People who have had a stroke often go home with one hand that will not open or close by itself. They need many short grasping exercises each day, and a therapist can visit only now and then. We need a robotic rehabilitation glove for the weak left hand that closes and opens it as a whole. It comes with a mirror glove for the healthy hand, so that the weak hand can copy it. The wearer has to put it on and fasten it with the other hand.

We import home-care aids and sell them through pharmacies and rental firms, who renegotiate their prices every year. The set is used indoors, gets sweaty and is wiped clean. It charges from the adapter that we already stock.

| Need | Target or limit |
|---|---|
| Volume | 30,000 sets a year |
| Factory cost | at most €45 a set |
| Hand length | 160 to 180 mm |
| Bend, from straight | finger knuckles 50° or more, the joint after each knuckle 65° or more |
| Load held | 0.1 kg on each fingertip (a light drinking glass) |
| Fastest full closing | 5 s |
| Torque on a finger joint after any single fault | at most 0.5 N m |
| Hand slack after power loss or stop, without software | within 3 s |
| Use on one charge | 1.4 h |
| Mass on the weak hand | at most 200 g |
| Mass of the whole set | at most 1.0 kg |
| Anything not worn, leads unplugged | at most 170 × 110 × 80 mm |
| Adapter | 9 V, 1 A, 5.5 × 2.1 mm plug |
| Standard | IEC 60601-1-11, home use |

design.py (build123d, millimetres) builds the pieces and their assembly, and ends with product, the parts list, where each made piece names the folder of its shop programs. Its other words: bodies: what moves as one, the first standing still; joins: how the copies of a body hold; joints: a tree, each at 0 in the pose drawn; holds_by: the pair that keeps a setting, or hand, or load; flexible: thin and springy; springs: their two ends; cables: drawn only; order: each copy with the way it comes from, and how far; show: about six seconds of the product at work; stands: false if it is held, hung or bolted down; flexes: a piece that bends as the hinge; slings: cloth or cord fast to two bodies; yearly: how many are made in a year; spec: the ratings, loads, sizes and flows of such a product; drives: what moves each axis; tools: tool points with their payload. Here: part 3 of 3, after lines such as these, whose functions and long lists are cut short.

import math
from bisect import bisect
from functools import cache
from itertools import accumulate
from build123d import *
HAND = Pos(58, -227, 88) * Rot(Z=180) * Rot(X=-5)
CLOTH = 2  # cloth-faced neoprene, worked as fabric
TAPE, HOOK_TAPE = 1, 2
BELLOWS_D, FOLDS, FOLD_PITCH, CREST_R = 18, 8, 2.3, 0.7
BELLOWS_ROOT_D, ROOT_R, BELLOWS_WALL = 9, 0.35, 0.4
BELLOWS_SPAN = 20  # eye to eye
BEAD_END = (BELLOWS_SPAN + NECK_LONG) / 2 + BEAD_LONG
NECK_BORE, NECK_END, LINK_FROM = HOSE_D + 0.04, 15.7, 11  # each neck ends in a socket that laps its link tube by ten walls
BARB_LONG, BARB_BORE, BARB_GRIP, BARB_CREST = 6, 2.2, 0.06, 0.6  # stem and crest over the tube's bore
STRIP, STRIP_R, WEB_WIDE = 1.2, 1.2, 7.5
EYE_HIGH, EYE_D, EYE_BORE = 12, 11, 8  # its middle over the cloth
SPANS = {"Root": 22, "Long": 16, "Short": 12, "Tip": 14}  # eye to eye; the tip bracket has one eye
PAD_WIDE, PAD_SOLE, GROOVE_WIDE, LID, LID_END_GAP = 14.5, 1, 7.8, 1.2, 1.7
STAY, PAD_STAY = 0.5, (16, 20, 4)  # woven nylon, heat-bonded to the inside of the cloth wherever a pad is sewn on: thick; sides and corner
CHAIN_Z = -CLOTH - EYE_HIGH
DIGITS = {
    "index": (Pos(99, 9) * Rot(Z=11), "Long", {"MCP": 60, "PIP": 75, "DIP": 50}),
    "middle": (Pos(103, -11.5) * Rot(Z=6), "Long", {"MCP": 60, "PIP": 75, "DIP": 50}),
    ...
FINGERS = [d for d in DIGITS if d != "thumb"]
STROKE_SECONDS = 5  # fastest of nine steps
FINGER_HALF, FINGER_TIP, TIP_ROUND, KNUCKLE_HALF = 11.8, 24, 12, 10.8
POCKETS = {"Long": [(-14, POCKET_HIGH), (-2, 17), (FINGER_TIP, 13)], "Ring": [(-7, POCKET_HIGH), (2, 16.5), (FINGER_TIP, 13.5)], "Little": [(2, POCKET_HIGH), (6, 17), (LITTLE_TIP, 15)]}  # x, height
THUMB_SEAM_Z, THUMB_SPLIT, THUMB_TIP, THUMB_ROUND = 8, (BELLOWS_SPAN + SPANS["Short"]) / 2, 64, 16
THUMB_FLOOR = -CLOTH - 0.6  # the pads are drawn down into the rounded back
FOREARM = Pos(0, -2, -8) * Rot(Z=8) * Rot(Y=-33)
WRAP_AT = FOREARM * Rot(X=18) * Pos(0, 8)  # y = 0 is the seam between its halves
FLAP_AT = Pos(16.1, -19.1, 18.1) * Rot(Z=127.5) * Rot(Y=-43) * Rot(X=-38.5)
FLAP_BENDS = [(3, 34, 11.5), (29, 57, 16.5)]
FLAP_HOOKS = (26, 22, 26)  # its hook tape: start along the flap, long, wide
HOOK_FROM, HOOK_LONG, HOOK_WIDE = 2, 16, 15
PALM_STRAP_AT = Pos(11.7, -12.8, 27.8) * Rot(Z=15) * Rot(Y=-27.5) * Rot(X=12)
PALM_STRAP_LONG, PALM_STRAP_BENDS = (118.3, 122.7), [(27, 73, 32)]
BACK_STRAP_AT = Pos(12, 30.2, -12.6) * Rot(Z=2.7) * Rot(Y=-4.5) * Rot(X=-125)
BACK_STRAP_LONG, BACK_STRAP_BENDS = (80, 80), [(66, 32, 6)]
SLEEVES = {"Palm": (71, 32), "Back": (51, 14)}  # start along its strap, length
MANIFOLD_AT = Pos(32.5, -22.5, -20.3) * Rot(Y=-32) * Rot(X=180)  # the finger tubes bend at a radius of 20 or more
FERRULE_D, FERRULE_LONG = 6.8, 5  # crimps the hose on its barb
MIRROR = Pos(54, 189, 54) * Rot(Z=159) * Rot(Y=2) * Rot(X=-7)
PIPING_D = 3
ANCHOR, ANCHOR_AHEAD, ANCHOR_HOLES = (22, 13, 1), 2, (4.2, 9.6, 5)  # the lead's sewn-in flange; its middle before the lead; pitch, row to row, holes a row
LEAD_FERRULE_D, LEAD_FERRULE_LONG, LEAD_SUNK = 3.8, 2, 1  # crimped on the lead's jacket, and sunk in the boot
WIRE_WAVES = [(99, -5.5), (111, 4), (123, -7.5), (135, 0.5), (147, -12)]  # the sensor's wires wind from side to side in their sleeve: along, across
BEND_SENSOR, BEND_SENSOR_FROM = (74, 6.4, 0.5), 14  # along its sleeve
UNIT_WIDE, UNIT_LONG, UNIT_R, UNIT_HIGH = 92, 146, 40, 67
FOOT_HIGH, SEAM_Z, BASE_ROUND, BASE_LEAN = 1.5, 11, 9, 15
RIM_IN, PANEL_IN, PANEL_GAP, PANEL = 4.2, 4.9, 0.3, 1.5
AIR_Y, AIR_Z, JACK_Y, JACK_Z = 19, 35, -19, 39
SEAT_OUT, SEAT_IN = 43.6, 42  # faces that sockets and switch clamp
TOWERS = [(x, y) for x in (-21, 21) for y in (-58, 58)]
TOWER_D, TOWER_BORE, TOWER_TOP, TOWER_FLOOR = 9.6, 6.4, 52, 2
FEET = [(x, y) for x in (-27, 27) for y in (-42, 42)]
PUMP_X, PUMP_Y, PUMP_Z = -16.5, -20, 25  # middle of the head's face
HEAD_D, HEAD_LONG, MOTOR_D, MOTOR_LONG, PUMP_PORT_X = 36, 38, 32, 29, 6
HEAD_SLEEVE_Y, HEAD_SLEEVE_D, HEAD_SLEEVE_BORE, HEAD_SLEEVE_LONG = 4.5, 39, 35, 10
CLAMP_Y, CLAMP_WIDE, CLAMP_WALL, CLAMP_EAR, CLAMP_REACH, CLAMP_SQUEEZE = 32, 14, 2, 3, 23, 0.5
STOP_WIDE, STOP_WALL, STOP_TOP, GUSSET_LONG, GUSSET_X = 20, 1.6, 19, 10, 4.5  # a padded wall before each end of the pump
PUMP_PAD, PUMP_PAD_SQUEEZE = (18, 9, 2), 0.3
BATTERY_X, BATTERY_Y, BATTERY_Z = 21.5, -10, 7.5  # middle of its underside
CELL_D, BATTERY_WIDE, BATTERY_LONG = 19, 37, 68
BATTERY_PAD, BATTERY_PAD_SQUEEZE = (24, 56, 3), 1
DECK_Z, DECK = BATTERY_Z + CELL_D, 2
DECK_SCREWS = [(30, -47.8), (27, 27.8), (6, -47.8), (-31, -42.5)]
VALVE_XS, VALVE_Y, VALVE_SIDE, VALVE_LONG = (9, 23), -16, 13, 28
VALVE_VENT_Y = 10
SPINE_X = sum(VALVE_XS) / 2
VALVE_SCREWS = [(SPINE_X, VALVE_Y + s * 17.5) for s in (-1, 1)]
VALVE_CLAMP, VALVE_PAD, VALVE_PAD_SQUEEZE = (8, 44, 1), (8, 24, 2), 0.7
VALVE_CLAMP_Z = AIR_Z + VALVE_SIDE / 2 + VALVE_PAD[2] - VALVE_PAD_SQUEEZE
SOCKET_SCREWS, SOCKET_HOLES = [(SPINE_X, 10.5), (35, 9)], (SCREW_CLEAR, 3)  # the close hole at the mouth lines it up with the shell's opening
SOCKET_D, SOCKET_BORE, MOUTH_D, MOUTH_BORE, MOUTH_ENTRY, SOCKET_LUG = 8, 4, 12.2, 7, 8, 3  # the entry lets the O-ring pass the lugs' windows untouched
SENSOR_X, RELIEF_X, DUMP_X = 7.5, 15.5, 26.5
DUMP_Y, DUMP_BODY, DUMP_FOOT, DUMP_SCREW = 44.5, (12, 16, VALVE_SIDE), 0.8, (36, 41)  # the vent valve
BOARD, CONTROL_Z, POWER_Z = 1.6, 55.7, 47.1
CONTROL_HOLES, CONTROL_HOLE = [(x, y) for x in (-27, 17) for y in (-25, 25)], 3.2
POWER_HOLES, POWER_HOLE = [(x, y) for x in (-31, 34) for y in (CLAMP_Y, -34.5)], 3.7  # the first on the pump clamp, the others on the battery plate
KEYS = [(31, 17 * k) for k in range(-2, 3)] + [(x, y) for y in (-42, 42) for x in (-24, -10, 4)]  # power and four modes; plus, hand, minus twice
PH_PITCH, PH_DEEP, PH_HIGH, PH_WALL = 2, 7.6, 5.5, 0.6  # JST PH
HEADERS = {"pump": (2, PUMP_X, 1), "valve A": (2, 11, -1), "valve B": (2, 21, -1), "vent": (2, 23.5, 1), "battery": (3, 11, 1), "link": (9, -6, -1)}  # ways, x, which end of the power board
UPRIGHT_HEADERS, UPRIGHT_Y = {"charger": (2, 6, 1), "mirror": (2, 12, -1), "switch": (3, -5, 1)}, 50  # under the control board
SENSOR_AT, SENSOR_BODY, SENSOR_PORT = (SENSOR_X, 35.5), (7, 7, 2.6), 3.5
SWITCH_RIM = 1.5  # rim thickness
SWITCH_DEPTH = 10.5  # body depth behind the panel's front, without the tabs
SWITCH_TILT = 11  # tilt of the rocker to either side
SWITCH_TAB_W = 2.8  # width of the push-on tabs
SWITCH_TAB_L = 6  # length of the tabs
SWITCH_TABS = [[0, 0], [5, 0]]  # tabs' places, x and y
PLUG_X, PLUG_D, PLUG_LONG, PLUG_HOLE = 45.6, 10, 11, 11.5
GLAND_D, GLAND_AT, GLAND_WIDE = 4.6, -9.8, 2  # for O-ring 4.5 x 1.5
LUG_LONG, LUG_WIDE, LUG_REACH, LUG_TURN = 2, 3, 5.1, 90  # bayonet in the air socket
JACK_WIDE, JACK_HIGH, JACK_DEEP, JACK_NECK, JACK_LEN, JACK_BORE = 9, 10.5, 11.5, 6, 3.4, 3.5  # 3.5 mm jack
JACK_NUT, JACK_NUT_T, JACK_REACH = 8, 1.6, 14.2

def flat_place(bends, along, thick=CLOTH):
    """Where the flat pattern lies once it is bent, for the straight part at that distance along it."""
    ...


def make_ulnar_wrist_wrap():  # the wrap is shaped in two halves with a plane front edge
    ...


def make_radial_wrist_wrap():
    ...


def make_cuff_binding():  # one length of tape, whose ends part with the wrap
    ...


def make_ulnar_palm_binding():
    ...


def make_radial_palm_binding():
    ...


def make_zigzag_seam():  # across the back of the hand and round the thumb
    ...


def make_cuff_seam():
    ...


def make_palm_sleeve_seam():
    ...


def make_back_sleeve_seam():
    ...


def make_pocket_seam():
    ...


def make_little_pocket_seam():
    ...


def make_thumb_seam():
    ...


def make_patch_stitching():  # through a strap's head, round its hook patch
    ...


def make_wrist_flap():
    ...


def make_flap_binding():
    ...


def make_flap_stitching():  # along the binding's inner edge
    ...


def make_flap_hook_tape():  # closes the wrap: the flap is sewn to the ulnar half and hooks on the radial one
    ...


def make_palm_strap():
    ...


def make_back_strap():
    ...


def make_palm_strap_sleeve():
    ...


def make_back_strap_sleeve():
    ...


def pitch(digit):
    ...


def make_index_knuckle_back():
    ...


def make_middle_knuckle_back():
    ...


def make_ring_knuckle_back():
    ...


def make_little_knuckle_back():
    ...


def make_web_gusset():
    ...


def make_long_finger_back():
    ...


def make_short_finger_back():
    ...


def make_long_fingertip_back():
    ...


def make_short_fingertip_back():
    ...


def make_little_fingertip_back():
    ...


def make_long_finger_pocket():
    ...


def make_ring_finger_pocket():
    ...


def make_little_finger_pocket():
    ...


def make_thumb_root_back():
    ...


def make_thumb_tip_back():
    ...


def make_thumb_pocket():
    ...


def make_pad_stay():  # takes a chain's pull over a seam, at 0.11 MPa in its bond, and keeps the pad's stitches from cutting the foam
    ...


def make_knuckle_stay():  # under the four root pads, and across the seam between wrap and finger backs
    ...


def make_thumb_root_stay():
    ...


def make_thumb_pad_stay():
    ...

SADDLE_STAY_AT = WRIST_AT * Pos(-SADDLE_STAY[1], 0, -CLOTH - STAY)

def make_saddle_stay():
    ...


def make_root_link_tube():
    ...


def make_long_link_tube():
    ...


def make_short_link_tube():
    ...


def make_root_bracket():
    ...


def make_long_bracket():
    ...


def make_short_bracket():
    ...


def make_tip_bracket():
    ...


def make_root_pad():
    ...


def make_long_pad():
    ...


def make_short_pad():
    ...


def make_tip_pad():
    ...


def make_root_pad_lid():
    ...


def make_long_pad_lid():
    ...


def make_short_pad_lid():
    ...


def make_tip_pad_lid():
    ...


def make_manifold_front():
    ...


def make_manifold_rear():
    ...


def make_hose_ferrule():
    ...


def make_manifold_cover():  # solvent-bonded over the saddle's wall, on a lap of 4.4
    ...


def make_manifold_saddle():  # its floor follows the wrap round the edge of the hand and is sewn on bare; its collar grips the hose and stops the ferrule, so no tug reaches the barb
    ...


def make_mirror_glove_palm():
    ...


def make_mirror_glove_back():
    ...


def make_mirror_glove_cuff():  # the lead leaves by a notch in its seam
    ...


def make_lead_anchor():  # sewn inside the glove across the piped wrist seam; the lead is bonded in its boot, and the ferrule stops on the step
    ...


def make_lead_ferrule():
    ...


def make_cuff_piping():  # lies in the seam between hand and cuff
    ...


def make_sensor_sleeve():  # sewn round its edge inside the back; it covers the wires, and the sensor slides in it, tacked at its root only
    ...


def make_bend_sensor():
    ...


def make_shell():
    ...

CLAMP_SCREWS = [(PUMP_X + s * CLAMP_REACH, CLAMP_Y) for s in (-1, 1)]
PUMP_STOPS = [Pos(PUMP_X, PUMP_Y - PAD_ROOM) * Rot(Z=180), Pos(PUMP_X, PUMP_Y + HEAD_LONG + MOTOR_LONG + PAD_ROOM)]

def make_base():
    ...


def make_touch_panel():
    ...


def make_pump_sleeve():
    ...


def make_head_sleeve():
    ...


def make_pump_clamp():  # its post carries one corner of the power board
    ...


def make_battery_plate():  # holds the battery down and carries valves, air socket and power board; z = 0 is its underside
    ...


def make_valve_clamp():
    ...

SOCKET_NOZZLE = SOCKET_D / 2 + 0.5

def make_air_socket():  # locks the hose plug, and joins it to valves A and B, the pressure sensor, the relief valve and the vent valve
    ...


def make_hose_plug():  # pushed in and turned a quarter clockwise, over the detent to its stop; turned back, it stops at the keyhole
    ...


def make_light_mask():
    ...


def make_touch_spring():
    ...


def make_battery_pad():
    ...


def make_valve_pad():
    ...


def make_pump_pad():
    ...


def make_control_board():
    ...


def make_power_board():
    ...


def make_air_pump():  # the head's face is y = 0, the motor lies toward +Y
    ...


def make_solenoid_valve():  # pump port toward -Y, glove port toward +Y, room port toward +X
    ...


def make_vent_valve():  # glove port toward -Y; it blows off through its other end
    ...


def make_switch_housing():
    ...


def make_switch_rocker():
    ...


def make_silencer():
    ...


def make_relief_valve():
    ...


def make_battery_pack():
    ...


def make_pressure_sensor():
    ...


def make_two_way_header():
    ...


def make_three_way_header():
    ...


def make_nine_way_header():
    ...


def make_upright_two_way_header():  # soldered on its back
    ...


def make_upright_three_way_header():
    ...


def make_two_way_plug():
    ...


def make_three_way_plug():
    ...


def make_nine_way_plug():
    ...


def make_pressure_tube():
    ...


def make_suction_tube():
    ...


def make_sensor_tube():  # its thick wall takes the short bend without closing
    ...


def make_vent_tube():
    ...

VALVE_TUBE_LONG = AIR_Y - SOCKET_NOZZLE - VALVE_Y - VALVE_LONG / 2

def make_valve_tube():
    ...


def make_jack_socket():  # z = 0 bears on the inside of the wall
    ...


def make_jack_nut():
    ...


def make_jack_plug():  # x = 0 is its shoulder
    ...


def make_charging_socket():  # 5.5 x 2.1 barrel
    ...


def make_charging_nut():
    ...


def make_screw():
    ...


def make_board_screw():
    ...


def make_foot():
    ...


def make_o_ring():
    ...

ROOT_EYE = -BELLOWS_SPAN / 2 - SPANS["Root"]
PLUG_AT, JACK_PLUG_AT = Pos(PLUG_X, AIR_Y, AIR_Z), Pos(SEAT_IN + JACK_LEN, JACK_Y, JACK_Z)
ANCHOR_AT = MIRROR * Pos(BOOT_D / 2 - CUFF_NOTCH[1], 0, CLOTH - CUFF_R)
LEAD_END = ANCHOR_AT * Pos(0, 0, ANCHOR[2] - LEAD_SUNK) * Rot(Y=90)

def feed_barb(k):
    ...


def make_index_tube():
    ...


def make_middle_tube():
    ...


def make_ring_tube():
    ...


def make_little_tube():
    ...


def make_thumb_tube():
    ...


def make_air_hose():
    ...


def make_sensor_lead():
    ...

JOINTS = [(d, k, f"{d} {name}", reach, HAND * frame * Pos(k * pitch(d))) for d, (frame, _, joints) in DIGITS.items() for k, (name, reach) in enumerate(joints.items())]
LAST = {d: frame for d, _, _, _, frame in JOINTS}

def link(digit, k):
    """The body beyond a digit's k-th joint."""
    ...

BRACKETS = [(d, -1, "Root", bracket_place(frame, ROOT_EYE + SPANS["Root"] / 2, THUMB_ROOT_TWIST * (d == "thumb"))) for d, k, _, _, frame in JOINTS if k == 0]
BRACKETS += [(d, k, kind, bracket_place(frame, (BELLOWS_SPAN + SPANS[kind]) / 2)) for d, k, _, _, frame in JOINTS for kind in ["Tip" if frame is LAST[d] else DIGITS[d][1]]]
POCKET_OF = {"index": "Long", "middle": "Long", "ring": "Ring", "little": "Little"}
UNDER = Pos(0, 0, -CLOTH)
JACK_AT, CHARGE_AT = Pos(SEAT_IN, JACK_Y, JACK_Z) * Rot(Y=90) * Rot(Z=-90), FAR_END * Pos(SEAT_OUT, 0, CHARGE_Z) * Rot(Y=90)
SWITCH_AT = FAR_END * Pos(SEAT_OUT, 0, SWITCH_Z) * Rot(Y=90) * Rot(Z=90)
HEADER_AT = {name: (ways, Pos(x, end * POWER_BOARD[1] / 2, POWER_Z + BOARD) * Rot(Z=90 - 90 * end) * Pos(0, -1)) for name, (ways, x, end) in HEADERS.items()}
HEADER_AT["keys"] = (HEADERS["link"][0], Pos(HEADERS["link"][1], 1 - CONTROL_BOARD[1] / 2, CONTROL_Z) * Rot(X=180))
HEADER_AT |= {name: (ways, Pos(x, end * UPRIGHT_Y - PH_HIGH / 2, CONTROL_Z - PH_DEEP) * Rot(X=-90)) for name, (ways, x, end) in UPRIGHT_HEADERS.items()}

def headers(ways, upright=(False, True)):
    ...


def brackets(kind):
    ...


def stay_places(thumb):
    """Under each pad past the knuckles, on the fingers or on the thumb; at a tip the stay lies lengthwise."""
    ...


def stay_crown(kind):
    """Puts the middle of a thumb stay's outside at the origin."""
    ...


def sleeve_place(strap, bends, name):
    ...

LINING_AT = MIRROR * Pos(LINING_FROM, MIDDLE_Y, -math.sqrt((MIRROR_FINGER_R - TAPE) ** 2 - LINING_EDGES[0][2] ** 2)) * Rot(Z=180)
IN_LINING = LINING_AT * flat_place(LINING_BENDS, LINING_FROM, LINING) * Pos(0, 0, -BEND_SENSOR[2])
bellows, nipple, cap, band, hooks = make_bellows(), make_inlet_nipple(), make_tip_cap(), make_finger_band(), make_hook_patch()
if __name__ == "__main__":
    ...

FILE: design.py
    root_bracket, long_bracket, short_bracket, tip_bracket = make_root_bracket(), make_long_bracket(), make_short_bracket(), make_tip_bracket()
    root_pad, long_pad, short_pad, tip_pad = make_root_pad(), make_long_pad(), make_short_pad(), make_tip_pad()
    root_lid, long_lid, short_lid, tip_lid = make_root_pad_lid(), make_long_pad_lid(), make_short_pad_lid(), make_tip_pad_lid()
    pad_stay, thumb_stay, pocket_seam, stitching, pump_pad = make_pad_stay(), make_thumb_pad_stay(), make_pocket_seam(), make_patch_stitching(), make_pump_pad()
    root_link, long_link, short_link = make_root_link_tube(), make_long_link_tube(), make_short_link_tube()
    long_back, long_tip, long_pocket = make_long_finger_back(), make_long_fingertip_back(), make_long_finger_pocket()
    screw, board_screw, foot, spring, valve, valve_tube = make_screw(), make_board_screw(), make_foot(), make_touch_spring(), make_solenoid_valve(), make_valve_tube()
    two_header, two_plug, nine_header, nine_plug = make_two_way_header(), make_two_way_plug(), make_nine_way_header(), make_nine_way_plug()
    assembly = Compound(children=[
        HAND * WRAP_AT * make_ulnar_wrist_wrap(),  # Ulnar wrist wrap-1
        HAND * WRAP_AT * make_radial_wrist_wrap(),  # Radial wrist wrap-1
        HAND * WRAP_AT * make_cuff_binding(),  # Cuff binding-1
        HAND * WRAP_AT * make_zigzag_seam(),  # Zigzag seam-1
        HAND * WRAP_AT * make_cuff_seam(),  # Cuff seam-1
        HAND * WRAP_AT * make_ulnar_palm_binding(),  # Ulnar palm binding-1
        HAND * WRAP_AT * make_radial_palm_binding(),  # Radial palm binding-1
        HAND * FLAP_AT * make_wrist_flap(),  # Wrist flap-1
        HAND * FLAP_AT * Pos(0, 0, CLOTH) * make_flap_binding(),  # Flap binding-1
        HAND * FLAP_AT * Pos(0, 0, CLOTH + TAPE) * make_flap_stitching(),  # Flap stitching-1
        HAND * PALM_STRAP_AT * make_palm_strap(),  # Palm strap-1
        HAND * BACK_STRAP_AT * make_back_strap(),  # Back strap-1
        sleeve_place(PALM_STRAP_AT, PALM_STRAP_BENDS, "Palm") * make_palm_strap_sleeve(),  # Palm strap sleeve-1
        sleeve_place(BACK_STRAP_AT, BACK_STRAP_BENDS, "Back") * make_back_strap_sleeve(),  # Back strap sleeve-1
        sleeve_place(PALM_STRAP_AT, PALM_STRAP_BENDS, "Palm") * make_palm_sleeve_seam(),  # Palm sleeve seam-1
        sleeve_place(BACK_STRAP_AT, BACK_STRAP_BENDS, "Back") * make_back_sleeve_seam(),  # Back sleeve seam-1
        *[HAND * strap * Pos(HOOK_FROM + HOOK_LONG / 2, 0, -HOOK_TAPE) * hooks for strap in (PALM_STRAP_AT, BACK_STRAP_AT)],  # Hook patch
        *[HAND * strap * Pos(HOOK_FROM + HOOK_LONG / 2, 0, CLOTH) * stitching for strap in (PALM_STRAP_AT, BACK_STRAP_AT)],  # Patch stitching
        HAND * FLAP_AT * flat_place(FLAP_BENDS, FLAP_HOOKS[0]) * Pos(FLAP_HOOKS[0], 0, -HOOK_TAPE) * make_flap_hook_tape(),  # Flap hook tape-1
        HAND * UNDER * make_web_gusset(),  # Web gusset-1
        HAND * UNDER * make_index_knuckle_back(),  # Index knuckle back-1
        HAND * UNDER * make_middle_knuckle_back(),  # Middle knuckle back-1
        HAND * UNDER * make_ring_knuckle_back(),  # Ring knuckle back-1
        HAND * UNDER * make_little_knuckle_back(),  # Little knuckle back-1
        *[LAST[d] * Pos(-pitch(d)) * UNDER * long_back for d in ("index", "middle")],  # Long finger back
        LAST["ring"] * Pos(-pitch("ring")) * UNDER * make_short_finger_back(),  # Short finger back-1
        *[LAST[d] * UNDER * long_tip for d in ("index", "middle")],  # Long fingertip back
        LAST["ring"] * UNDER * make_short_fingertip_back(),  # Short fingertip back-1
        LAST["little"] * UNDER * make_little_fingertip_back(),  # Little fingertip back-1
        *[LAST[d] * long_pocket for d in ("index", "middle")],  # Long finger pocket
        LAST["ring"] * make_ring_finger_pocket(),  # Ring finger pocket-1
        LAST["little"] * make_little_finger_pocket(),  # Little finger pocket-1
        *[LAST[d] * Plane((POCKETS[POCKET_OF[d]][0][0], FINGER_HALF - CLOTH, 0), (0, 0, 1), (0, 1, 0)).location * band for d in FINGERS],  # Finger band
        HAND * DIGITS["thumb"][0] * make_thumb_root_back(),  # Thumb root back-1
        HAND * DIGITS["thumb"][0] * make_thumb_tip_back(),  # Thumb tip back-1
        HAND * DIGITS["thumb"][0] * make_thumb_pocket(),  # Thumb pocket-1
        *[LAST[d] * Pos(0, 0, -CLOTH / 4) * pocket_seam for d in ("index", "middle", "ring")],  # Pocket seam
        LAST["little"] * Pos(0, 0, -CLOTH / 4) * make_little_pocket_seam(),  # Little pocket seam-1
        HAND * DIGITS["thumb"][0] * Pos(0, 0, THUMB_SEAM_Z) * make_thumb_seam(),  # Thumb seam-1
        HAND * make_knuckle_stay(),  # Knuckle stay-1
        *[place * Pos(0, 0, -CLOTH - STAY) * pad_stay for place in stay_places(False)],  # Pad stay
        *[place * Pos(0, 0, -2 * CLOTH - THUMB_FLOOR) * stay_crown("Pad") * thumb_stay for place in stay_places(True)],  # Thumb pad stay
        brackets("Root")[-1] * UNDER * Rot(Z=90) * stay_crown("Root") * make_thumb_root_stay(),  # Thumb root stay-1
        HAND * MANIFOLD_AT * SADDLE_STAY_AT * make_saddle_stay(),  # Saddle stay-1
        *[frame * Pos(0, 0, CHAIN_Z) * bellows for *_, frame in JOINTS],  # Bellows
        *[place * Pos(0, 0, PAD_SOLE) * root_bracket for place in brackets("Root")],  # Root bracket
        *[place * Pos(0, 0, PAD_SOLE) * long_bracket for place in brackets("Long")],  # Long bracket
        *[place * Pos(0, 0, PAD_SOLE) * short_bracket for place in brackets("Short")],  # Short bracket
        *[place * Pos(0, 0, PAD_SOLE) * tip_bracket for place in brackets("Tip")],  # Tip bracket
        *[place * root_pad for place in brackets("Root")],  # Root pad
        *[place * long_pad for place in brackets("Long")],  # Long pad
        *[place * short_pad for place in brackets("Short")],  # Short pad
        *[place * tip_pad for place in brackets("Tip")],  # Tip pad
        *[place * Pos(0, 0, PAD_SOLE + STRIP) * root_lid for place in brackets("Root")],  # Root pad lid
        *[place * Pos(0, 0, PAD_SOLE + STRIP) * long_lid for place in brackets("Long")],  # Long pad lid
        *[place * Pos(0, 0, PAD_SOLE + STRIP) * short_lid for place in brackets("Short")],  # Short pad lid
        *[place * Pos(0, 0, PAD_SOLE + STRIP) * tip_lid for place in brackets("Tip")],  # Tip pad lid
        *[place * Pos((BEAD_END - LINK_FROM) / 2, 0, EYE_HIGH) * root_link for place in brackets("Root")],  # Root link tube
        *[place * Pos(0, 0, EYE_HIGH) * long_link for place in brackets("Long")],  # Long link tube
        *[place * Pos(0, 0, EYE_HIGH) * short_link for place in brackets("Short")],  # Short link tube
        *[HAND * frame * Pos(ROOT_EYE, 0, CHAIN_Z) * nipple for frame, _, _ in DIGITS.values()],  # Inlet nipple
        *[frame * Pos(BEAD_END, 0, CHAIN_Z) * Rot(Y=90) * cap for frame in LAST.values()],  # Tip cap
        HAND * MANIFOLD_AT * make_manifold_saddle(),  # Manifold saddle-1
        HAND * MANIFOLD_AT * make_manifold_front(),  # Manifold front-1
        HAND * MANIFOLD_AT * Rot(Z=180) * make_manifold_rear(),  # Manifold rear-1
        HAND * MANIFOLD_AT * make_manifold_cover(),  # Manifold cover-1
        HAND * make_index_tube(),  # Index tube-1
        HAND * make_middle_tube(),  # Middle tube-1
        HAND * make_ring_tube(),  # Ring tube-1
        HAND * make_little_tube(),  # Little tube-1
        HAND * make_thumb_tube(),  # Thumb tube-1
        Pos() * make_air_hose(),  # Air hose-1
        HAND * feed_barb(1) * Pos(FERRULE_LONG / 2) * make_hose_ferrule(),  # Hose ferrule-1
        MIRROR * make_mirror_glove_palm(),  # Mirror glove palm-1
        MIRROR * make_mirror_glove_back(),  # Mirror glove back-1
        MIRROR * make_mirror_glove_cuff(),  # Mirror glove cuff-1
        MIRROR * Pos(-PIPING_D / 2 + 0.5) * make_cuff_piping(),  # Cuff piping-1
        LINING_AT * Pos(0, 0, -BEND_SENSOR[2]) * make_bend_sensor(),  # Bend sensor-1
        LINING_AT * make_sensor_sleeve(),  # Sensor sleeve-1
        ANCHOR_AT * make_lead_anchor(),  # Lead anchor-1
        LEAD_END * Pos(LEAD_FERRULE_LONG / 2) * make_lead_ferrule(),  # Lead ferrule-1
        Pos() * make_base(),  # Base-1
        Pos() * make_shell(),  # Shell-1
        Pos(0, 0, UNIT_HIGH - PANEL) * make_touch_panel(),  # Touch panel-1

        *[Pos(x, y, FOOT_HIGH + 0.5) * foot for x, y in FEET],  # Foot
        Pos(PUMP_X, PUMP_Y, PUMP_Z) * make_air_pump(),  # Air pump-1
        Pos(PUMP_X, CLAMP_Y, PUMP_Z) * Rot(Z=90) * make_pump_sleeve(),  # Pump sleeve-1
        Pos(PUMP_X, HEAD_SLEEVE_Y, PUMP_Z) * Rot(Z=90) * make_head_sleeve(),  # Head sleeve-1
        *[stop * Pos(0, 0, STOP_TOP - PUMP_PAD[1] / 2) * Rot(X=90) * pump_pad for stop in PUMP_STOPS],  # Pump pad
        Pos(PUMP_X, CLAMP_Y, PUMP_Z) * make_pump_clamp(),  # Pump clamp-1
        Pos(BATTERY_X, BATTERY_Y, BATTERY_Z - BATTERY_PAD[2]) * make_battery_pad(),  # Battery pad-1
        Pos(BATTERY_X, BATTERY_Y, BATTERY_Z) * make_battery_pack(),  # Battery pack-1
        Pos(0, 0, DECK_Z) * make_battery_plate(),  # Battery plate-1
        *[Pos(x, VALVE_Y, AIR_Z) * Rot(Y=turn) * valve for x, turn in zip(VALVE_XS, (-90, 0))],  # Solenoid valve
        Pos(VALVE_XS[1] + VALVE_SIDE / 2, VALVE_Y + VALVE_VENT_Y, AIR_Z) * Rot(Y=90) * make_silencer(),  # Silencer-1
        Pos(SPINE_X, VALVE_Y, VALVE_CLAMP_Z) * make_valve_clamp(),  # Valve clamp-1
        Pos(SPINE_X, VALVE_Y, VALVE_CLAMP_Z - VALVE_PAD[2]) * make_valve_pad(),  # Valve pad-1
        Pos(0, AIR_Y, AIR_Z) * make_air_socket(),  # Air socket-1
        *[Pos(x, AIR_Y + s * (SOCKET_NOZZLE + VALVE_TUBE_LONG / 2), AIR_Z) * Rot(Z=90) * valve_tube for x, s in ((VALVE_XS[0], -1), (VALVE_XS[1], -1), (RELIEF_X, 1))],  # Valve tube
        Pos(RELIEF_X, AIR_Y + SOCKET_NOZZLE + VALVE_TUBE_LONG, AIR_Z) * Rot(Z=90) * make_relief_valve(),  # Relief valve-1
        Pos(DUMP_X, AIR_Y + SOCKET_NOZZLE, AIR_Z) * make_vent_tube(),  # Vent tube-1
        Pos(DUMP_X, DUMP_Y, AIR_Z) * make_vent_valve(),  # Vent valve-1
        Pos() * make_pressure_tube(),  # Pressure tube-1
        Pos() * make_suction_tube(),  # Suction tube-1
        Pos() * make_sensor_tube(),  # Sensor tube-1
        Pos(0, 0, CONTROL_Z) * make_control_board(),  # Control board-1
        Pos(0, 0, CONTROL_Z + BOARD) * make_light_mask(),  # Light mask-1
        *[Pos(x, y, CONTROL_Z + BOARD) * spring for x, y in KEYS],  # Touch spring
        Pos(0, 0, POWER_Z) * make_power_board(),  # Power board-1
        Pos(*SENSOR_AT, POWER_Z) * make_pressure_sensor(),  # Pressure sensor-1
        *[place * two_header for place in headers(2, [False])],  # Two-way header
        *[place * make_upright_two_way_header() for place in headers(2, [True])],  # Upright two-way header
        *[place * two_plug for place in headers(2)],  # Two-way plug
        *[place * make_three_way_header() for place in headers(3, [False])],  # Three-way header
        *[place * make_upright_three_way_header() for place in headers(3, [True])],  # Upright three-way header
        *[place * make_three_way_plug() for place in headers(3)],  # Three-way plug
        *[place * nine_header for place in headers(9)],  # Nine-way header
        *[place * nine_plug for place in headers(9)],  # Nine-way plug
        *[Pos(x, y, CONTROL_Z) * Rot(X=180) * board_screw for x, y in CONTROL_HOLES],  # Board screw
        *[Pos(x, y, PUMP_Z + CLAMP_EAR) * screw for x, y in CLAMP_SCREWS],  # Screw
        *[Pos(x, y, DECK_Z + DECK) * screw for x, y in DECK_SCREWS],  # Screw
        *[Pos(x, y, VALVE_CLAMP_Z + VALVE_CLAMP[2]) * screw for x, y in VALVE_SCREWS],  # Screw
        *[Pos(x, y, AIR_Z + SOCKET_LUG) * screw for x, y in SOCKET_SCREWS],  # Screw
        *[Pos(x, y, TOWER_TOP - TOWER_FLOOR) * Rot(X=180) * screw for x, y in TOWERS],  # Screw
        *[Pos(x, y, POWER_Z + BOARD) * screw for x, y in POWER_HOLES],  # Screw
        Pos(*DUMP_SCREW, DECK_Z + DECK + DUMP_FOOT) * screw,  # Screw
        SWITCH_AT * make_switch_housing(),  # Stop switch housing-1
        SWITCH_AT * make_switch_rocker(),  # Stop switch rocker-1
        JACK_AT * make_jack_socket(),  # Jack socket-1
        JACK_AT * Pos(0, 0, SEAT_OUT - SEAT_IN) * make_jack_nut(),  # Jack nut-1
        JACK_PLUG_AT * make_jack_plug(),  # Jack plug-1
        Pos() * make_sensor_lead(),  # Sensor lead-1
        CHARGE_AT * make_charging_socket(),  # Charging socket-1
        CHARGE_AT * Pos(0, 0, SEAT_IN - SEAT_OUT) * Rot(X=180) * make_charging_nut(),  # Charging nut-1
        PLUG_AT * Rot(X=90 - LUG_TURN / 2) * make_hose_plug(),  # Hose plug-1
        PLUG_AT * Pos(GLAND_AT) * Rot(Y=90) * make_o_ring(),  # O-ring-1
    ])


# ---------------------------------------------------------------- product
ORANGE, BLACK_CLOTH = "#f7941d fabric", "#1c1c1e fabric"
TAPPED = [{"male": True, "d": JACK_NECK, "pitch": 0.5, "from": [0, 0, 0], "to": [0, 0, JACK_LEN]}]


def made(material, finish, *names, **words):
    return {n: {"folder": n.lower().replace(" ", "_"), "material": material, "finish": finish, **words} for n in names}


def bought(name, material, finish, grams, **words):
    return {"bought": name, "material": material, "finish": finish, "grams": grams, **words}


def at(place, *point):
    return [round(v, 2) for v in (place * Pos(*point)).position]


def way(place, *direction):
    return [round(v, 5) for v in ((place * Pos(*direction)).position - place.position).normalized()]


def put(copies, place, direction, travel=25):
    return {"put": [copies] if isinstance(copies, str) else copies, "from": way(place, *direction), "travel": travel}


def numbered(name, *numbers):
    return [f"{name}-{n}" for n in numbers]


def on_bracket(what, digit, k):
    """The copy of bracket, pad, pad lid or link tube that follows a digit's k-th joint."""
    index = [row[:2] for row in BRACKETS].index((digit, k))
    kind = BRACKETS[index][2]
    return f"{kind} {what}-{sum(row[2] == kind for row in BRACKETS[:index + 1])}"


BACKS = {
    "index": ["Index knuckle back-1", "Long finger back-1", "Long fingertip back-1"],
    "middle": ["Middle knuckle back-1", "Long finger back-2", "Long fingertip back-2"],
    "ring": ["Ring knuckle back-1", "Short finger back-1", "Short fingertip back-1"],
    "little": ["Little knuckle back-1", "Little fingertip back-1"],
    "thumb": ["Thumb root back-1", "Thumb tip back-1"],
}
POCKET_COPIES = dict(zip(DIGITS, ["Long finger pocket-1", "Long finger pocket-2", "Ring finger pocket-1", "Little finger pocket-1", "Thumb pocket-1"]))
BELLOWS_COPIES = {(d, k): f"Bellows-{n}" for n, (d, k, *_) in enumerate(JOINTS, 1)}
STAY_COPIES = {(d, k): f"Thumb pad stay-{k + 1}" if d == "thumb" else f"Pad stay-{n}" for n, (d, k, *_) in enumerate(JOINTS, 1)}
SEAM_COPIES = dict(zip(DIGITS, [*numbered("Pocket seam", 1, 2, 3), "Little pocket seam-1", "Thumb seam-1"]))
WAYS = {2: "Two", 3: "Three", 9: "Nine"}
PLUGS, counted = {}, []  # the copies of each lead's header and plug
for name, (ways, _) in HEADER_AT.items():
    pair = f"Upright {WAYS[ways].lower()}-way header" if name in UPRIGHT_HEADERS else f"{WAYS[ways]}-way header", f"{WAYS[ways]}-way plug"
    counted += pair
    PLUGS[name] = [f"{piece}-{counted.count(piece)}" for piece in pair]
SWITCH = ["Stop switch housing-1", "Stop switch rocker-1"]
SPRINGS = numbered("Touch spring", *range(1, len(KEYS) + 1))

# Valve A turns the pump's outlet from the room to the glove and closes the hand; valve B does so with its inlet and opens it.
# The vent valve is shut only while it has current: power key, stop switch, a flat pack, a blown fuse or a loose flat cable let the glove go slack within 2 s.
# Each bellows pushes over its mean diameter, on a lever that reaches to the cloth. The controller stops the pump at the working pressure.
WORKING_KPA, RELIEF_KPA = 115, 130
MEAN_R = (BELLOWS_D + BELLOWS_ROOT_D) / 4 - BELLOWS_WALL / 2
THRUST_PER_KPA = math.pi * MEAN_R ** 2 / 1000
BELLOWS_RATE = 0.2  # N/mm over the stroke, at a modulus of 45 MPa
PROOF = 1.3  # the brackets are tried so far over the relief pressure


def torque(kpa, angle):
    """N m left for the finger at that bend, after the folds are stretched and curved."""
    return round((kpa * THRUST_PER_KPA * EYE_HIGH - BELLOWS_RATE * (EYE_HIGH ** 2 + MEAN_R ** 2 / 2) * math.radians(angle)) / 1000, 2)


# Neoprene seams are butted, cemented and stitched over. The knit's seam allowances are left out, and polyurethane tubes are drawn at their free size on the barbs that stretch them
bodies, joins, chains, sewing, padding, closing = {"hand": [], "rocker": SWITCH[1:]}, [], [], [], [], []
for n, digit in enumerate(DIGITS, 1):
    frame, backs, pocket = HAND * DIGITS[digit][0], BACKS[digit], POCKET_COPIES[digit]
    nipple_copy, cap_copy, band_copy, seam = f"Inlet nipple-{n}", f"Tip cap-{n}", f"Finger band-{n}", SEAM_COPIES[digit]
    root, root_pad_copy, root_lid_copy, root_tube = (on_bracket(what, digit, -1) for what in ("bracket", "pad", "pad lid", "link tube"))
    wrap = "Radial wrist wrap-1" if digit == "thumb" else "Ulnar wrist wrap-1"
    joins += [[root_pad_copy, wrap, "sew"], [root_lid_copy, root_pad_copy, "weld"], [backs[0], wrap, "sew"], [nipple_copy, root, "snap"], [nipple_copy, root_tube, "press"],
              [nipple_copy, f"{digit.title()} tube-1", "press"], [f"{digit.title()} tube-1", "Manifold rear-1" if digit == "thumb" else "Manifold front-1", "press"]]
    joins += [[other, backs[0], "sew"] for other in (root_pad_copy, "Knuckle stay-1") if digit != "thumb"]
    steps = [{"put": [root]}, put(root_lid_copy, frame, (0, 0, -1)), put(nipple_copy, frame, (-1, 0, 0), 12), put(root_tube, frame, (1, 0, 0))]
    padding.append(put(root_pad_copy, frame, (0, 0, -1)))
    for k, back in enumerate(backs):
        eye, pad_copy, lid_copy = (on_bracket(what, digit, k) for what in ("bracket", "pad", "pad lid"))
        bellows_copy, stay, last = BELLOWS_COPIES[digit, k], STAY_COPIES[digit, k], back == backs[-1]
        outlet = cap_copy if last else on_bracket("link tube", digit, k)
        bodies[link(digit, k)] = [bellows_copy, back, eye, pad_copy, lid_copy, stay, outlet] + [seam] * last
        joins += [[lid_copy, pad_copy, "weld"], [bellows_copy, on_bracket("bracket", digit, k - 1), "snap"], [bellows_copy, on_bracket("link tube", digit, k - 1), "glue"],
                  [bellows_copy, eye, "snap"], [bellows_copy, outlet, "glue"]]
        joins += [[other, cloth, "sew"] for other in (pad_copy, stay) for cloth in backs[k:k + 2]] + [[back, cloth, "glue"] for cloth in backs[k + 1:k + 2]]
        steps += [put(bellows_copy, frame, (1, 0, 0), 10), {"group": eye, "steps": [{"put": [eye]}, put(lid_copy, frame, (0, 0, -1))]}, put("@" + eye, frame, (1, 0, 0), 10), put(outlet, frame, (1, 0, 0), 20)]
        sewing.append(put(back, frame, (1, 0, 0), 20))
        padding += [put(stay, frame, (0, 0, 1), 10), put(pad_copy, frame, (0, 0, -1))]
    bodies[link(digit, len(backs) - 1)].append(pocket)
    joins += [[pocket, backs[-1], "sew"], [seam, backs[-1], "sew"]]
    closing.append(put(pocket, frame, (0, 0, 1), 10))
    if digit == "thumb":
        joins.append([pocket, backs[0], "sew"])
    else:
        bodies[link(digit, len(backs) - 2)].append(band_copy)
        joins += [[band_copy, backs[-1], "sew"], [band_copy, pocket, "sew"], [seam, band_copy, "sew"], [band_copy, STAY_COPIES[digit, len(backs) - 2], "sew"]]
        joins += [[band_copy, backs[-2], "sew"]] * (digit != "little")
        closing.append(put(band_copy, frame, (0, 0, 1)))
    chains += [{"group": f"{digit} chain", "steps": steps}, put(f"@{digit} chain", frame, (0, 0, -1))]

# The wrap's halves are sewn along the back only; on the palm side they and the binding are slit, and open flat to lay the hand in.
# The hooks of flap and straps lie on the wrap's loops and peel off by hand.
joins += [[a + "-1", b + "-1", "sew"] for a, b in (
    ("Radial wrist wrap", "Ulnar wrist wrap"), ("Cuff binding", "Ulnar wrist wrap"), ("Cuff binding", "Radial wrist wrap"), ("Wrist flap", "Ulnar wrist wrap"),
    ("Zigzag seam", "Ulnar wrist wrap"), ("Zigzag seam", "Radial wrist wrap"), ("Flap binding", "Wrist flap"), ("Web gusset", "Ulnar wrist wrap"), ("Web gusset", "Index knuckle back"), ("Palm strap", "Web gusset"),
    ("Back strap", "Web gusset"), ("Palm strap sleeve", "Palm strap"), ("Back strap sleeve", "Back strap"), ("Mirror glove palm", "Mirror glove back"), ("Mirror glove cuff", "Mirror glove back"),
    ("Mirror glove cuff", "Mirror glove palm"), ("Bend sensor", "Sensor sleeve"), ("Flap hook tape", "Wrist flap"), ("Palm strap", "Index knuckle back"),
    ("Sensor sleeve", "Mirror glove back"), ("Cuff piping", "Mirror glove cuff"), ("Lead anchor", "Mirror glove cuff"), ("Lead anchor", "Mirror glove back"), ("Manifold saddle", "Ulnar wrist wrap"),
    ("Saddle stay", "Ulnar wrist wrap"), ("Knuckle stay", "Ulnar wrist wrap"), ("Thumb root stay", "Radial wrist wrap"), ("Ulnar palm binding", "Ulnar wrist wrap"), ("Radial palm binding", "Radial wrist wrap"),
    ("Cuff seam", "Cuff binding"), ("Flap stitching", "Flap binding"), ("Palm sleeve seam", "Palm strap sleeve"), ("Back sleeve seam", "Back strap sleeve"))]
joins += [[f"{piece}-{n}", cloth + "-1", "sew"] for piece in ("Hook patch", "Patch stitching") for n, cloth in enumerate(("Palm strap", "Back strap"), 1)]
joins += [["Manifold front-1", "Manifold rear-1", "weld"], ["Manifold cover-1", "Manifold front-1", "glue"], ["Manifold cover-1", "Manifold rear-1", "glue"], ["Hose ferrule-1", "Air hose-1", "crimp"],
          ["Manifold cover-1", "Manifold saddle-1", "glue"], ["Sensor lead-1", "Lead anchor-1", "glue"], ["Lead ferrule-1", "Sensor lead-1", "crimp"],
          ["Touch panel-1", "Shell-1", "glue"], ["Light mask-1", "Control board-1", "glue"], ["Battery pad-1", "Battery pack-1", "glue"], ["Valve pad-1", "Valve clamp-1", "glue"],
          ["Pressure sensor-1", "Power board-1", "solder"], [SWITCH[0], "Shell-1", "snap"]]
joins += [[copy, "Base-1", "glue"] for copy in numbered("Foot", 1, 2, 3, 4) + numbered("Pump pad", 1, 2)] + [[copy, "Control board-1", "solder"] for copy in SPRINGS]
# Lead plugs, jack plug and O-ring hold by springy friction and are pulled by hand
joins += [[socket, "Power board-1" if name in HEADERS else "Control board-1", "solder"] for name, (socket, _) in PLUGS.items()] + [[*pair, "press"] for pair in PLUGS.values()]
joins += [[tube, end, "press"] for tube, ends in {
    "Air hose-1": ("Hose plug-1", "Manifold rear-1"), "Pressure tube-1": ("Air pump-1", "Solenoid valve-1"), "Suction tube-1": ("Air pump-1", "Solenoid valve-2"),
    "Valve tube-1": ("Solenoid valve-1", "Air socket-1"), "Valve tube-2": ("Solenoid valve-2", "Air socket-1"), "Valve tube-3": ("Relief valve-1", "Air socket-1"),
    "Sensor tube-1": ("Pressure sensor-1", "Air socket-1"), "Silencer-1": ("Solenoid valve-2",), "Pump sleeve-1": ("Air pump-1",), "O-ring-1": ("Hose plug-1", "Air socket-1"),
    "Vent tube-1": ("Vent valve-1", "Air socket-1"), "Head sleeve-1": ("Air pump-1",), "Jack plug-1": ("Jack socket-1",)}.items() for end in ends]

TABLE, ABOVE, BELOW = Location(), (0, 0, 1), (0, 0, -1)
PALM_END, BACK_END = HAND * PALM_STRAP_AT * flat_place(PALM_STRAP_BENDS, SLEEVES["Palm"][0]), HAND * BACK_STRAP_AT


def plug_in(*names):
    return [put(PLUGS[name][1], HEADER_AT[name][1], (0, 1, 0), 8) for name in names]


order = [
    {"put": ["Base-1"]}, put("Pump pad-1", TABLE, (0, 1, 0), 8), put("Pump pad-2", TABLE, (0, -1, 0), 3),
    {"group": "pump", "steps": [{"put": ["Air pump-1"]}, put("Head sleeve-1", TABLE, (0, -1, 0), 40), put("Pump sleeve-1", TABLE, (0, 1, 0), 32)]},
    put("@pump", TABLE, ABOVE, 60), put("Pump clamp-1", TABLE, ABOVE, 40), put(numbered("Screw", 1, 2), TABLE, ABOVE, 40),
    {"group": "battery", "steps": [{"put": ["Battery pack-1"]}, put("Battery pad-1", TABLE, BELOW)]},
    put("@battery", TABLE, ABOVE, 60), put("Battery plate-1", TABLE, ABOVE, 40), put(numbered("Screw", 3, 4, 5, 6), TABLE, ABOVE, 40),
    {"group": "valves", "steps": [
        {"put": ["Air socket-1"]}, put(numbered("Valve tube", 1, 2), TABLE, (0, -1, 0)), put(["Valve tube-3", "Vent tube-1", "Sensor tube-1"], TABLE, (0, 1, 0)), put(["Relief valve-1", "Vent valve-1"], TABLE, (0, 1, 0)),
        put(numbered("Solenoid valve", 1, 2), TABLE, (0, -1, 0)), put("Silencer-1", TABLE, (1, 0, 0))]},
    put("@valves", TABLE, ABOVE, 40), {"group": "valve clamp", "steps": [{"put": ["Valve clamp-1"]}, put("Valve pad-1", TABLE, BELOW)]},
    put("@valve clamp", TABLE, ABOVE), put(numbered("Screw", 7, 8, 9, 10, 19), TABLE, ABOVE, 30),
    {"put": ["Pressure tube-1", "Suction tube-1"], "in_place": "threaded"},
    # The base is piped, plugged and tested while it lies open; only the flat cable crosses to the shell
    {"group": "power", "steps": [{"put": ["Power board-1"]}, put([PLUGS[name][0] for name in HEADERS], TABLE, ABOVE), put("Pressure sensor-1", TABLE, BELOW)]},
    put("@power", TABLE, ABOVE, 30), put(numbered("Screw", 15, 16, 17, 18), TABLE, ABOVE), *plug_in(*HEADERS),
    {"group": "top", "steps": [
        {"put": ["Shell-1"]}, put("Touch panel-1", TABLE, ABOVE),
        {"group": "keys", "steps": [{"put": ["Control board-1"]}, put([PLUGS[name][0] for name in ("keys", *UPRIGHT_HEADERS)], TABLE, BELOW), put(SPRINGS, TABLE, ABOVE), put("Light mask-1", TABLE, ABOVE), *plug_in("keys")]},
        put("@keys", TABLE, BELOW, 60), put(numbered("Board screw", 1, 2, 3, 4), TABLE, BELOW, 60),
        put("Jack socket-1", TABLE, (-1, 0, 0), 6), put("Jack nut-1", TABLE, (1, 0, 0)), put("Charging socket-1", TABLE, (0, 1, 0)), put("Charging nut-1", TABLE, (0, -1, 0), 15),
        put(SWITCH, TABLE, (0, 1, 0)), *plug_in(*UPRIGHT_HEADERS)]},
    put("@top", TABLE, ABOVE, 70), put(numbered("Screw", 11, 12, 13, 14), TABLE, BELOW, 70), put(numbered("Foot", 1, 2, 3, 4), TABLE, BELOW),
    {"group": "glove", "steps": [
        {"put": ["Ulnar wrist wrap-1"]}, put("Radial wrist wrap-1", HAND * WRAP_AT, (0, 1, 0)), put("Cuff binding-1", HAND * WRAP_AT, (-1, 0, 0)), *sewing, put("Web gusset-1", HAND, BELOW),
        put("Ulnar palm binding-1", HAND * WRAP_AT, ABOVE), put("Radial palm binding-1", HAND * WRAP_AT, ABOVE), {"put": ["Zigzag seam-1", "Cuff seam-1"], "in_place": "threaded"},
        # Stays, pads and saddle are sewn while the wrap lies open and the backs are bare; the chains come when all sewing is done
        put("Knuckle stay-1", HAND, (1, 0, 0.1), 45), {"put": ["Saddle stay-1"], "path": [[3 * v for v in way(HAND, 0, 1, 1)], [70 * v for v in way(HAND * FOREARM, -1)]]},
        {"put": ["Thumb root stay-1"], "path": [[5 * v for v in way(LAST["thumb"], 0, 0, 1)], [45 * v for v in way(LAST["thumb"], 1)]]},
        *padding, put("Manifold saddle-1", HAND * MANIFOLD_AT, ABOVE),
        {"group": "flap", "steps": [{"put": ["Wrist flap-1"]}, put("Flap binding-1", HAND * FLAP_AT, (1, 0, 1)), put("Flap hook tape-1", HAND * FLAP_AT, (-1, 0, -1)),
                                    {"put": ["Flap stitching-1"], "in_place": "threaded"}]},
        put("@flap", HAND * FLAP_AT, (1, 0, 1)),
        {"group": "palm strap", "steps": [{"put": ["Palm strap-1"]}, put("Palm strap sleeve-1", PALM_END, (1, 0, 0), 55), put("Hook patch-1", HAND * PALM_STRAP_AT, BELOW, 10),
                                          {"put": ["Patch stitching-1", "Palm sleeve seam-1"], "in_place": "threaded"}]},
        put("@palm strap", HAND, ABOVE),
        {"group": "back strap", "steps": [{"put": ["Back strap-1"]}, {"put": ["Back strap sleeve-1"], "in_place": "threaded"}, put("Hook patch-2", BACK_END, BELOW, 10),
                                          {"put": ["Patch stitching-2", "Back sleeve seam-1"], "in_place": "threaded"}]},
        put("@back strap", BACK_END, ABOVE),
        *closing, {"put": list(SEAM_COPIES.values()), "in_place": "threaded"}, *chains,
        {"group": "manifold", "steps": [{"put": ["Manifold front-1"]}, put("Manifold rear-1", HAND * MANIFOLD_AT, (-1, 0, 0)),
                                        {"put": ["Air hose-1"], "in_place": "threaded"}, {"put": ["Hose ferrule-1"], "along": "Air hose-1"}]},
        put("@manifold", HAND * MANIFOLD_AT, ABOVE), {"put": [f"{d.title()} tube-1" for d in DIGITS], "in_place": "threaded"}]},
    put("@glove", TABLE, ABOVE, 60),
    {"group": "plug", "steps": [{"put": ["Hose plug-1"]}, put("O-ring-1", TABLE, (-1, 0, 0), 8)]},
    {**put("@plug", TABLE, (1, 0, 0)), "turn": {"at": [PLUG_X, AIR_Y, AIR_Z], "axis": [1, 0, 0], "angle": LUG_TURN}},
    put("Manifold cover-1", HAND * MANIFOLD_AT, ABOVE),  # after the leak test
    {"group": "mirror glove", "steps": [
        {"put": ["Mirror glove back-1"]}, put("Mirror glove cuff-1", MIRROR, (-1, 0, 0)), put("Cuff piping-1", MIRROR, (-1, 0, 0), 35), put("Lead anchor-1", MIRROR, ABOVE, 15),
        {"put": ["Sensor lead-1"], "in_place": "threaded"}, put("Lead ferrule-1", MIRROR, ABOVE, 10),
        {"group": "sensor", "steps": [{"put": ["Sensor sleeve-1"]}, put("Bend sensor-1", MIRROR, BELOW)]}, put("@sensor", MIRROR, ABOVE), put("Mirror glove palm-1", MIRROR, ABOVE)]},
    put("@mirror glove", TABLE, ABOVE, 60), put("Jack plug-1", TABLE, (1, 0, 0)),
]


def lead(d, finish, *points):
    return {"d": d, "finish": finish, "through": [["hand", list(p), list(direction)] for p, direction in points]}


def wires(name, colours, *routes):
    """One wire from each way of a plug that has a colour, counted along X."""
    ways, place = HEADER_AT[name]
    starts = sorted(at(place, (k - (ways - 1) / 2) * PH_PITCH, 2, PH_HIGH / 2) for k in range(ways))
    used = [(start, colour) for start, colour in zip(starts, colours.split()) if colour != "-"]
    return [lead(1.2, colour + " plastic", (start, way(place, 0, 1, 0)), *route) for (start, colour), route in zip(used, routes)]


# Rails: VIN 9 V 1 A from the adapter's socket, through a 1 A fuse and a cut-off at 10 V, to the charger; VBAT 7.4 V from the pack through a 2 A fuse;
# DRIVE 7.4 V 1 A from VBAT through the 3 A stop switch; 5 V 0.1 A from the regulator for the logic.
# On DRIVE: pump, 0.6 A: MOSFET Q1, pump pair. Valves A and B, 0.15 A each: Q2 and Q3, valve pairs. Vent valve, 0.1 A: Q4, vent pair. The wires in the unit are 0.2 mm2 on 2 A plugs.
# Pressure sensor (on the board) and bend sensor (lead and jack pair): inputs of the controller. Pack thermistor (yellow wire): input of the charger.
# Stop switch, charging socket and jack plug into the control board; one flat cable of nine cores takes them, the keys and the lamps to the power board.
# The stop switch breaks DRIVE without the controller: the pump stands and the vent valve falls open.
TAG_Y, BATTERY_END, VALVE_END, LINK_X = PUMP_Y + HEAD_LONG + MOTOR_LONG + 2, BATTERY_Y + BATTERY_LONG / 2, VALVE_Y - VALVE_LONG / 2, HEADERS["link"][1]
cables = [
    # The lead ends in its anchor; its two wires are 18 longer than their way to the sensor, so the knit can stretch without pulling on the sensor's tabs
    *(lead(0.8, colour + " plastic", (at(LEAD_END, 0, s / 2), way(MIRROR, 0.5, 0, 1)), (at(ANCHOR_AT, 6, s * 0.7, ANCHOR[2] + 0.4), way(MIRROR, 1)),
           *((at(IN_LINING, x, y - s * 0.7), way(IN_LINING, -1)) for x, y in WIRE_WAVES[::-1]), (at(IN_LINING, BEND_SENSOR_FROM + BEND_SENSOR[0], -1.3 * s), way(IN_LINING, -1)))
      for s, colour in ((-1, "red"), (1, "black"))),
    *wires("pump", "black red", *([((PUMP_X + 3 * s, 48, 46), (0.2 * s, 0.3, -1)), ((PUMP_X + 5 * s, TAG_Y, PUMP_Z + 11.3), BELOW)] for s in (-1, 1))),
    *wires("battery", "yellow black red", *([((6.5 + 1.5 * k, 46, 42), (-0.2, 0, -1)), ((6 + 1.5 * k, 46, 29), BELOW), ((14 + 2 * k, 40, 17), (0.5, -1, 0)), ((17 + 2 * k, BATTERY_END, 17), (0, -1, 0))] for k in range(3))),
    *wires("vent", "black red", *([((DUMP_X + s, DUMP_Y + 5, AIR_Z + VALVE_SIDE / 2), BELOW)] for s in (-1, 1))),
    *(cable for name, x in zip(("valve A", "valve B"), VALVE_XS) for cable in wires(name, "red black", *([((x + s, -45.5, 46), BELOW), ((x + s, -39, 40.5), (0, 1, 0)), ((x + s, VALVE_END, 40), (0, 1, 0))] for s in (-1, 1)))),
    *wires("mirror", "black red", *([((17, -50, 41.5 + s), (1, 0, 0)), ((26 - s, -47, 48), (0.5, 0.6, 1)), ((28 - s, -36, 53.5), (0, 1, 0)), ((30 - s, -26, 53.5), (0.3, 1, 0)),
                                     (at(JACK_AT, 2 * s, -JACK_HIGH / 2 - 3, 2 - JACK_DEEP), BELOW)] for s in (-1, 1))),
    *wires("charger", "black red", *([((4 + s, 50, 29), BELOW), (at(CHARGE_AT, 0, -2 * s, -13), (0, 1, 0))] for s in (-1, 1))),
    *wires("switch", "red - red", *([((-x, 50, 35), BELOW), ((-x, 54, 31), (0, 1, 0)), (at(SWITCH_AT, x, -SWITCH_TAB_W / 2, -SWITCH_DEPTH - 0.6 * SWITCH_TAB_L), ABOVE)] for x, _ in SWITCH_TABS[::-1])),
    # The flat cable folds between two screw towers; it reaches the shell where that stands on end beside the base
    lead(1, "grey plastic", (at(HEADER_AT["link"][1], 0, 2, PH_HIGH / 2), (0, -1, 0)), ((LINK_X, -45, 47.5), (0, -0.4, -1)), ((LINK_X, -53, 42.5), (0, -1, -0.5)), ((LINK_X, -58, 34), BELOW), ((LINK_X, -58, 15), BELOW),
         ((LINK_X, -62, 10), (0, -1, 0)), ((LINK_X, -66, 15), ABOVE), ((LINK_X, -66, 45), ABOVE), (at(HEADER_AT["keys"][1], 0, 2, PH_HIGH / 2), (0, 1, 0))),
]

product = {
    "name": "Pneumatic hand rehabilitation robotic glove with pump unit and mirror glove",
    "yearly": 30000,
    "pieces": {
        **made("fabric", BLACK_CLOTH, "Ulnar wrist wrap", "Radial wrist wrap", "Sensor sleeve", "Wrist flap", "Flap binding", "Flap hook tape", "Hook patch", "Mirror glove palm", "Mirror glove back", "Mirror glove cuff",
               "Knuckle stay", "Thumb root stay", "Saddle stay"),
        **made("fabric", ORANGE, "Palm strap", "Back strap", "Palm strap sleeve", "Back strap sleeve", "Web gusset", "Finger band", "Pad stay", "Thumb pad stay",
               *dict.fromkeys(copy[:-2] for d in DIGITS for copy in (*BACKS[d], POCKET_COPIES[d]))),
        **made("PVC", "black plastic", "Bellows", flexible=True),
        **made("stainless steel 304", "stainless steel", *(f"{kind} bracket" for kind in SPANS)),
        **made("PA6", "black plastic", *(f"{kind} {part}" for kind in SPANS for part in ("pad", "pad lid"))),
        **made("TPU", "black plastic", "Root link tube", "Long link tube", "Short link tube", "Inlet nipple", "Tip cap", "Lead anchor"),
        **made("ABS", "black plastic", "Manifold front", "Manifold rear", "Manifold cover", "Manifold saddle"),
        **made("ABS", "white plastic", "Shell", "Base", "Pump clamp", "Battery plate"),
        **made("acetal (POM)", "white plastic", "Air socket", "Hose plug"),
        **made("acrylic", "#55585a plastic", "Touch panel"),
        **made("rubber EPDM", "black rubber", "Pump sleeve", "Head sleeve", "Pump pad"),
        **made("foam", "black foam", "Battery pad", "Valve pad", "Light mask"),
        **made("galvanised steel DX51D", "zinc steel", "Valve clamp"),
        **made("spring steel", "nickel", "Touch spring"),
        **made("FR4", "green plastic", "Control board", "Power board"),
        **{name: {"bought": "polyurethane air hose 6 x 4, cut to length", "material": "TPU", "finish": "black plastic", "flexible": True} for name in ("Air hose", *(f"{d.title()} tube" for d in DIGITS))},
        **{f"{name} tube": {"bought": f"silicone hose {size}, cut to length", "material": "silicone", "finish": "#e4e4dc plastic", "flexible": True}
           for name, size in (("Pressure", "6 x 3"), ("Suction", "6 x 3"), ("Valve", "6 x 3"), ("Vent", "6 x 3"), ("Sensor", "5 x 2"))},
        **{name: bought("polyester sewing twine", "fabric", ORANGE, 0.1) for name in ("Zigzag seam", "Pocket seam", "Little pocket seam", "Thumb seam", "Patch stitching")},
        **{f"{name} sleeve seam": bought("polyester sewing twine", "fabric", ORANGE, 0.01) for name in SLEEVES},
        **{name: bought("black polyester sewing twine", "fabric", BLACK_CLOTH, 0.1) for name in ("Cuff seam", "Flap stitching")},
        **{f"{name} binding": bought("elastic binding tape, 6 mm as folded, cut to length", "fabric", BLACK_CLOTH, grams) for name, grams in (("Cuff", 0.6), ("Ulnar palm", 0.3), ("Radial palm", 0.2))},
        "Cuff piping": bought("elastic piping cord 3 mm, cut to length", "fabric", BLACK_CLOTH, 0.7),
        "Hose ferrule": bought("crimp ferrule for 6 mm hose, 5 long", "brass", "nickel", 0.4),
        "Lead ferrule": bought("crimp ferrule for 3 mm cable, 2 long", "brass", "nickel", 0.1),
        "Vent valve": bought("miniature 2/2 solenoid air valve, normally open, 1.2 mm seat, 150 kPa, 7.4 V 0.7 W", "steel", "zinc steel", 10),
        **{copy[:-2]: bought("rectangular rocker switch 15 x 10.5, cut-out 13.5 x 8.5, 1-pole, 3 A", "pa66", finish, grams) for copy, finish, grams in zip(SWITCH, ("black plastic", "red plastic"), (1.4, 0.5))},
        "Air pump": bought("diaphragm air pump with suppressed DC motor, 7.4 V 4.4 W, 5 L/min, +135 and -60 kPa", "steel", "zinc steel", 180),
        "Solenoid valve": bought("miniature 3/2 solenoid air valve, 7.4 V 1.1 W", "steel", "zinc steel", 20),
        "Relief valve": bought("spring relief valve 130 kPa, barb for 4 mm hose", "acetal", "blue plastic", 2),
        "Silencer": bought("push-on air filter and silencer, open-cell foam, 4 mm", "foam", "white plastic", 0.1),
        "Battery pack": bought("lithium-ion battery pack 2 x 18650, 7.4 V 2.2 Ah, with protection circuit and thermistor", "PVC", "blue plastic", 95),
        "Pressure sensor": bought("XGZP6859D digital gauge pressure sensor, -100 to 200 kPa, 5 V, SOP-6", "PPS", "black plastic", 0.4),
        "Bend sensor": bought("resistive flex sensor strip 2.2 inch, 25 kOhm", "PET", "#b8862d plastic", 0.3, flexible=True),
        "Jack socket": bought("short-necked 3.5 mm jack socket, 2 poles, for a ring nut", "PA6", "black plastic", 1.2, threads=TAPPED),
        "Jack nut": bought("ring nut M6 x 0.5 for a jack socket", "brass", "nickel", 0.3, threads=[{**TAPPED[0], "male": False, "to": [0, 0, JACK_NUT_T]}]),
        "Jack plug": bought("two-core lead 3 mm with a moulded 3.5 mm jack plug", "PVC", "black plastic", 4),
        "Sensor lead": bought("two-core lead 3 mm with a moulded 3.5 mm jack plug", "PVC", "black plastic", 11, flexible=True),
        "Charging socket": {"bought": "JACK 5.5x2.1"},
        "Charging nut": {"bought": "ISO4035 M8x1"},
        **{f"{size}-way {part}": bought(f"JST PH {kind}, {ways} ways, 2 A", "PA6", "white plastic", 0.1 * ways)
           for ways, size in WAYS.items() for part, kind in (("header", "board connector, side entry"), ("plug", "plug with crimp contacts"))},
        **{f"Upright {WAYS[ways].lower()}-way header": bought(f"JST PH board connector, top entry, {ways} ways, 2 A", "PA6", "white plastic", 0.1 * ways) for ways in (2, 3)},
        "Screw": {"bought": "TAPPING 2.9x9.5"},
        "Board screw": {"bought": "TAPPING 2.9x6.5"},
        "Foot": {"bought": "FOOT 10x2"},
        "O-ring": {"bought": "ORING 4.5x1.5"},
    },
    "bodies": bodies,
    "joins": joins,
    # Each joint is a bellows, snapped into an eye at both ends. The cloth holds one side back, so the bellows bends about it as it grows.
    # The palm is open: the neoprene stretches between the stays and over the back of the hand, and slides over the knuckles, which gives the length that a fist takes.
    "joints": [{"name": name, "type": "hinge", "on": link(d, k - 1), "moves": link(d, k), "at": at(frame, 0, 0, -CLOTH), "axis": way(frame, 0, -1, 0), "range": [0, reach], "flexes": BELLOWS_COPIES[d, k]}
               for d, k, name, reach, frame in JOINTS]
    + [{"name": "stop switch", "type": "hinge", "on": "hand", "moves": "rocker", "at": at(SWITCH_AT, 0, 0, SWITCH_RIM / 2), "axis": way(SWITCH_AT, 0, 1, 0), "range": [0, 2 * SWITCH_TILT], "holds_by": SWITCH}],
    # A bellows is an airtight elastic body that stretches from eye to eye
    "springs": [{"copy": BELLOWS_COPIES[d, k], "from": [link(d, k - 1), at(frame, -BELLOWS_SPAN / 2, 0, CHAIN_Z)], "to": [link(d, k), at(frame, BELLOWS_SPAN / 2, 0, CHAIN_Z)]} for d, k, _, _, frame in JOINTS],
    "slings": [[cloth, link(d, k - 1), link(d, k)] for d, k, _, _, frame in JOINTS for cloth in [BACKS[d][k]] + [POCKET_COPIES[d], SEAM_COPIES[d]] * (frame is LAST[d])],
    # Torques are for closing, about the cloth: rated at mid-stroke, peak with the finger straight; at 75 degrees 0.14 N m is left, with 21% of strain in the folds. Vacuum opens with 0.1 or more.
    # About the wearer's own joint, 22 from the chain, a bellows gives 0.33 N m straight, 0.22 at 60 degrees and 0.15 at 75, where its outer side is 55 long, of 82 of wall.
    "drives": [{"joint": name, "by": [on_bracket("bracket", d, k - 1), BELLOWS_COPIES[d, k]], "rated": torque(WORKING_KPA, reach / 2), "peak": torque(RELIEF_KPA, 0),
                "speed": reach / STROKE_SECONDS} for d, k, name, reach, _ in JOINTS],
    "tools": [{"on": on_bracket("pad", d, len(BACKS[d]) - 1), "at": at(LAST[d], (BELLOWS_SPAN + SPANS["Tip"]) / 2, 0, -CLOTH), "payload_kg": 0.1} for d in DIGITS],  # estimate: a drinking glass
    "cables": cables,
    "order": order,
    "show": [{"move": {"stop switch": 2 * SWITCH_TILT}, "seconds": 0.3},
             *({"move": {name: round(share * reach) for _, _, name, reach, _ in JOINTS}, "seconds": seconds} for share, seconds in ((0.8, 4), (0, 4)))],
    "stands": False,  # the gloves are worn; the pump unit stands on its four feet
    "spec": {
        "grams": 850,
        "volts": 7.4, "watts": 7, "run_hours": 1.4,
        "flows": [{"of": "air", "bar": RELIEF_KPA / 100, "in": [VALVE_XS[0], VALVE_Y + VALVE_LONG / 2 + BARB_LONG + 2, AIR_Z], "out": at(LAST["middle"], 0, 0, CHAIN_Z), "bore": 1.5}],
        "loads": [*({"in": copy, "bar": RELIEF_KPA / 100} for copy in ("Bellows-1", "Manifold front-1")),
                  {"on": "Tip bracket-1", "newtons": round(PROOF * RELIEF_KPA * THRUST_PER_KPA), "way": way(LAST["index"], 1), "at": at(LAST["index"], BELLOWS_SPAN / 2, 0, CHAIN_Z)}],
    },
}
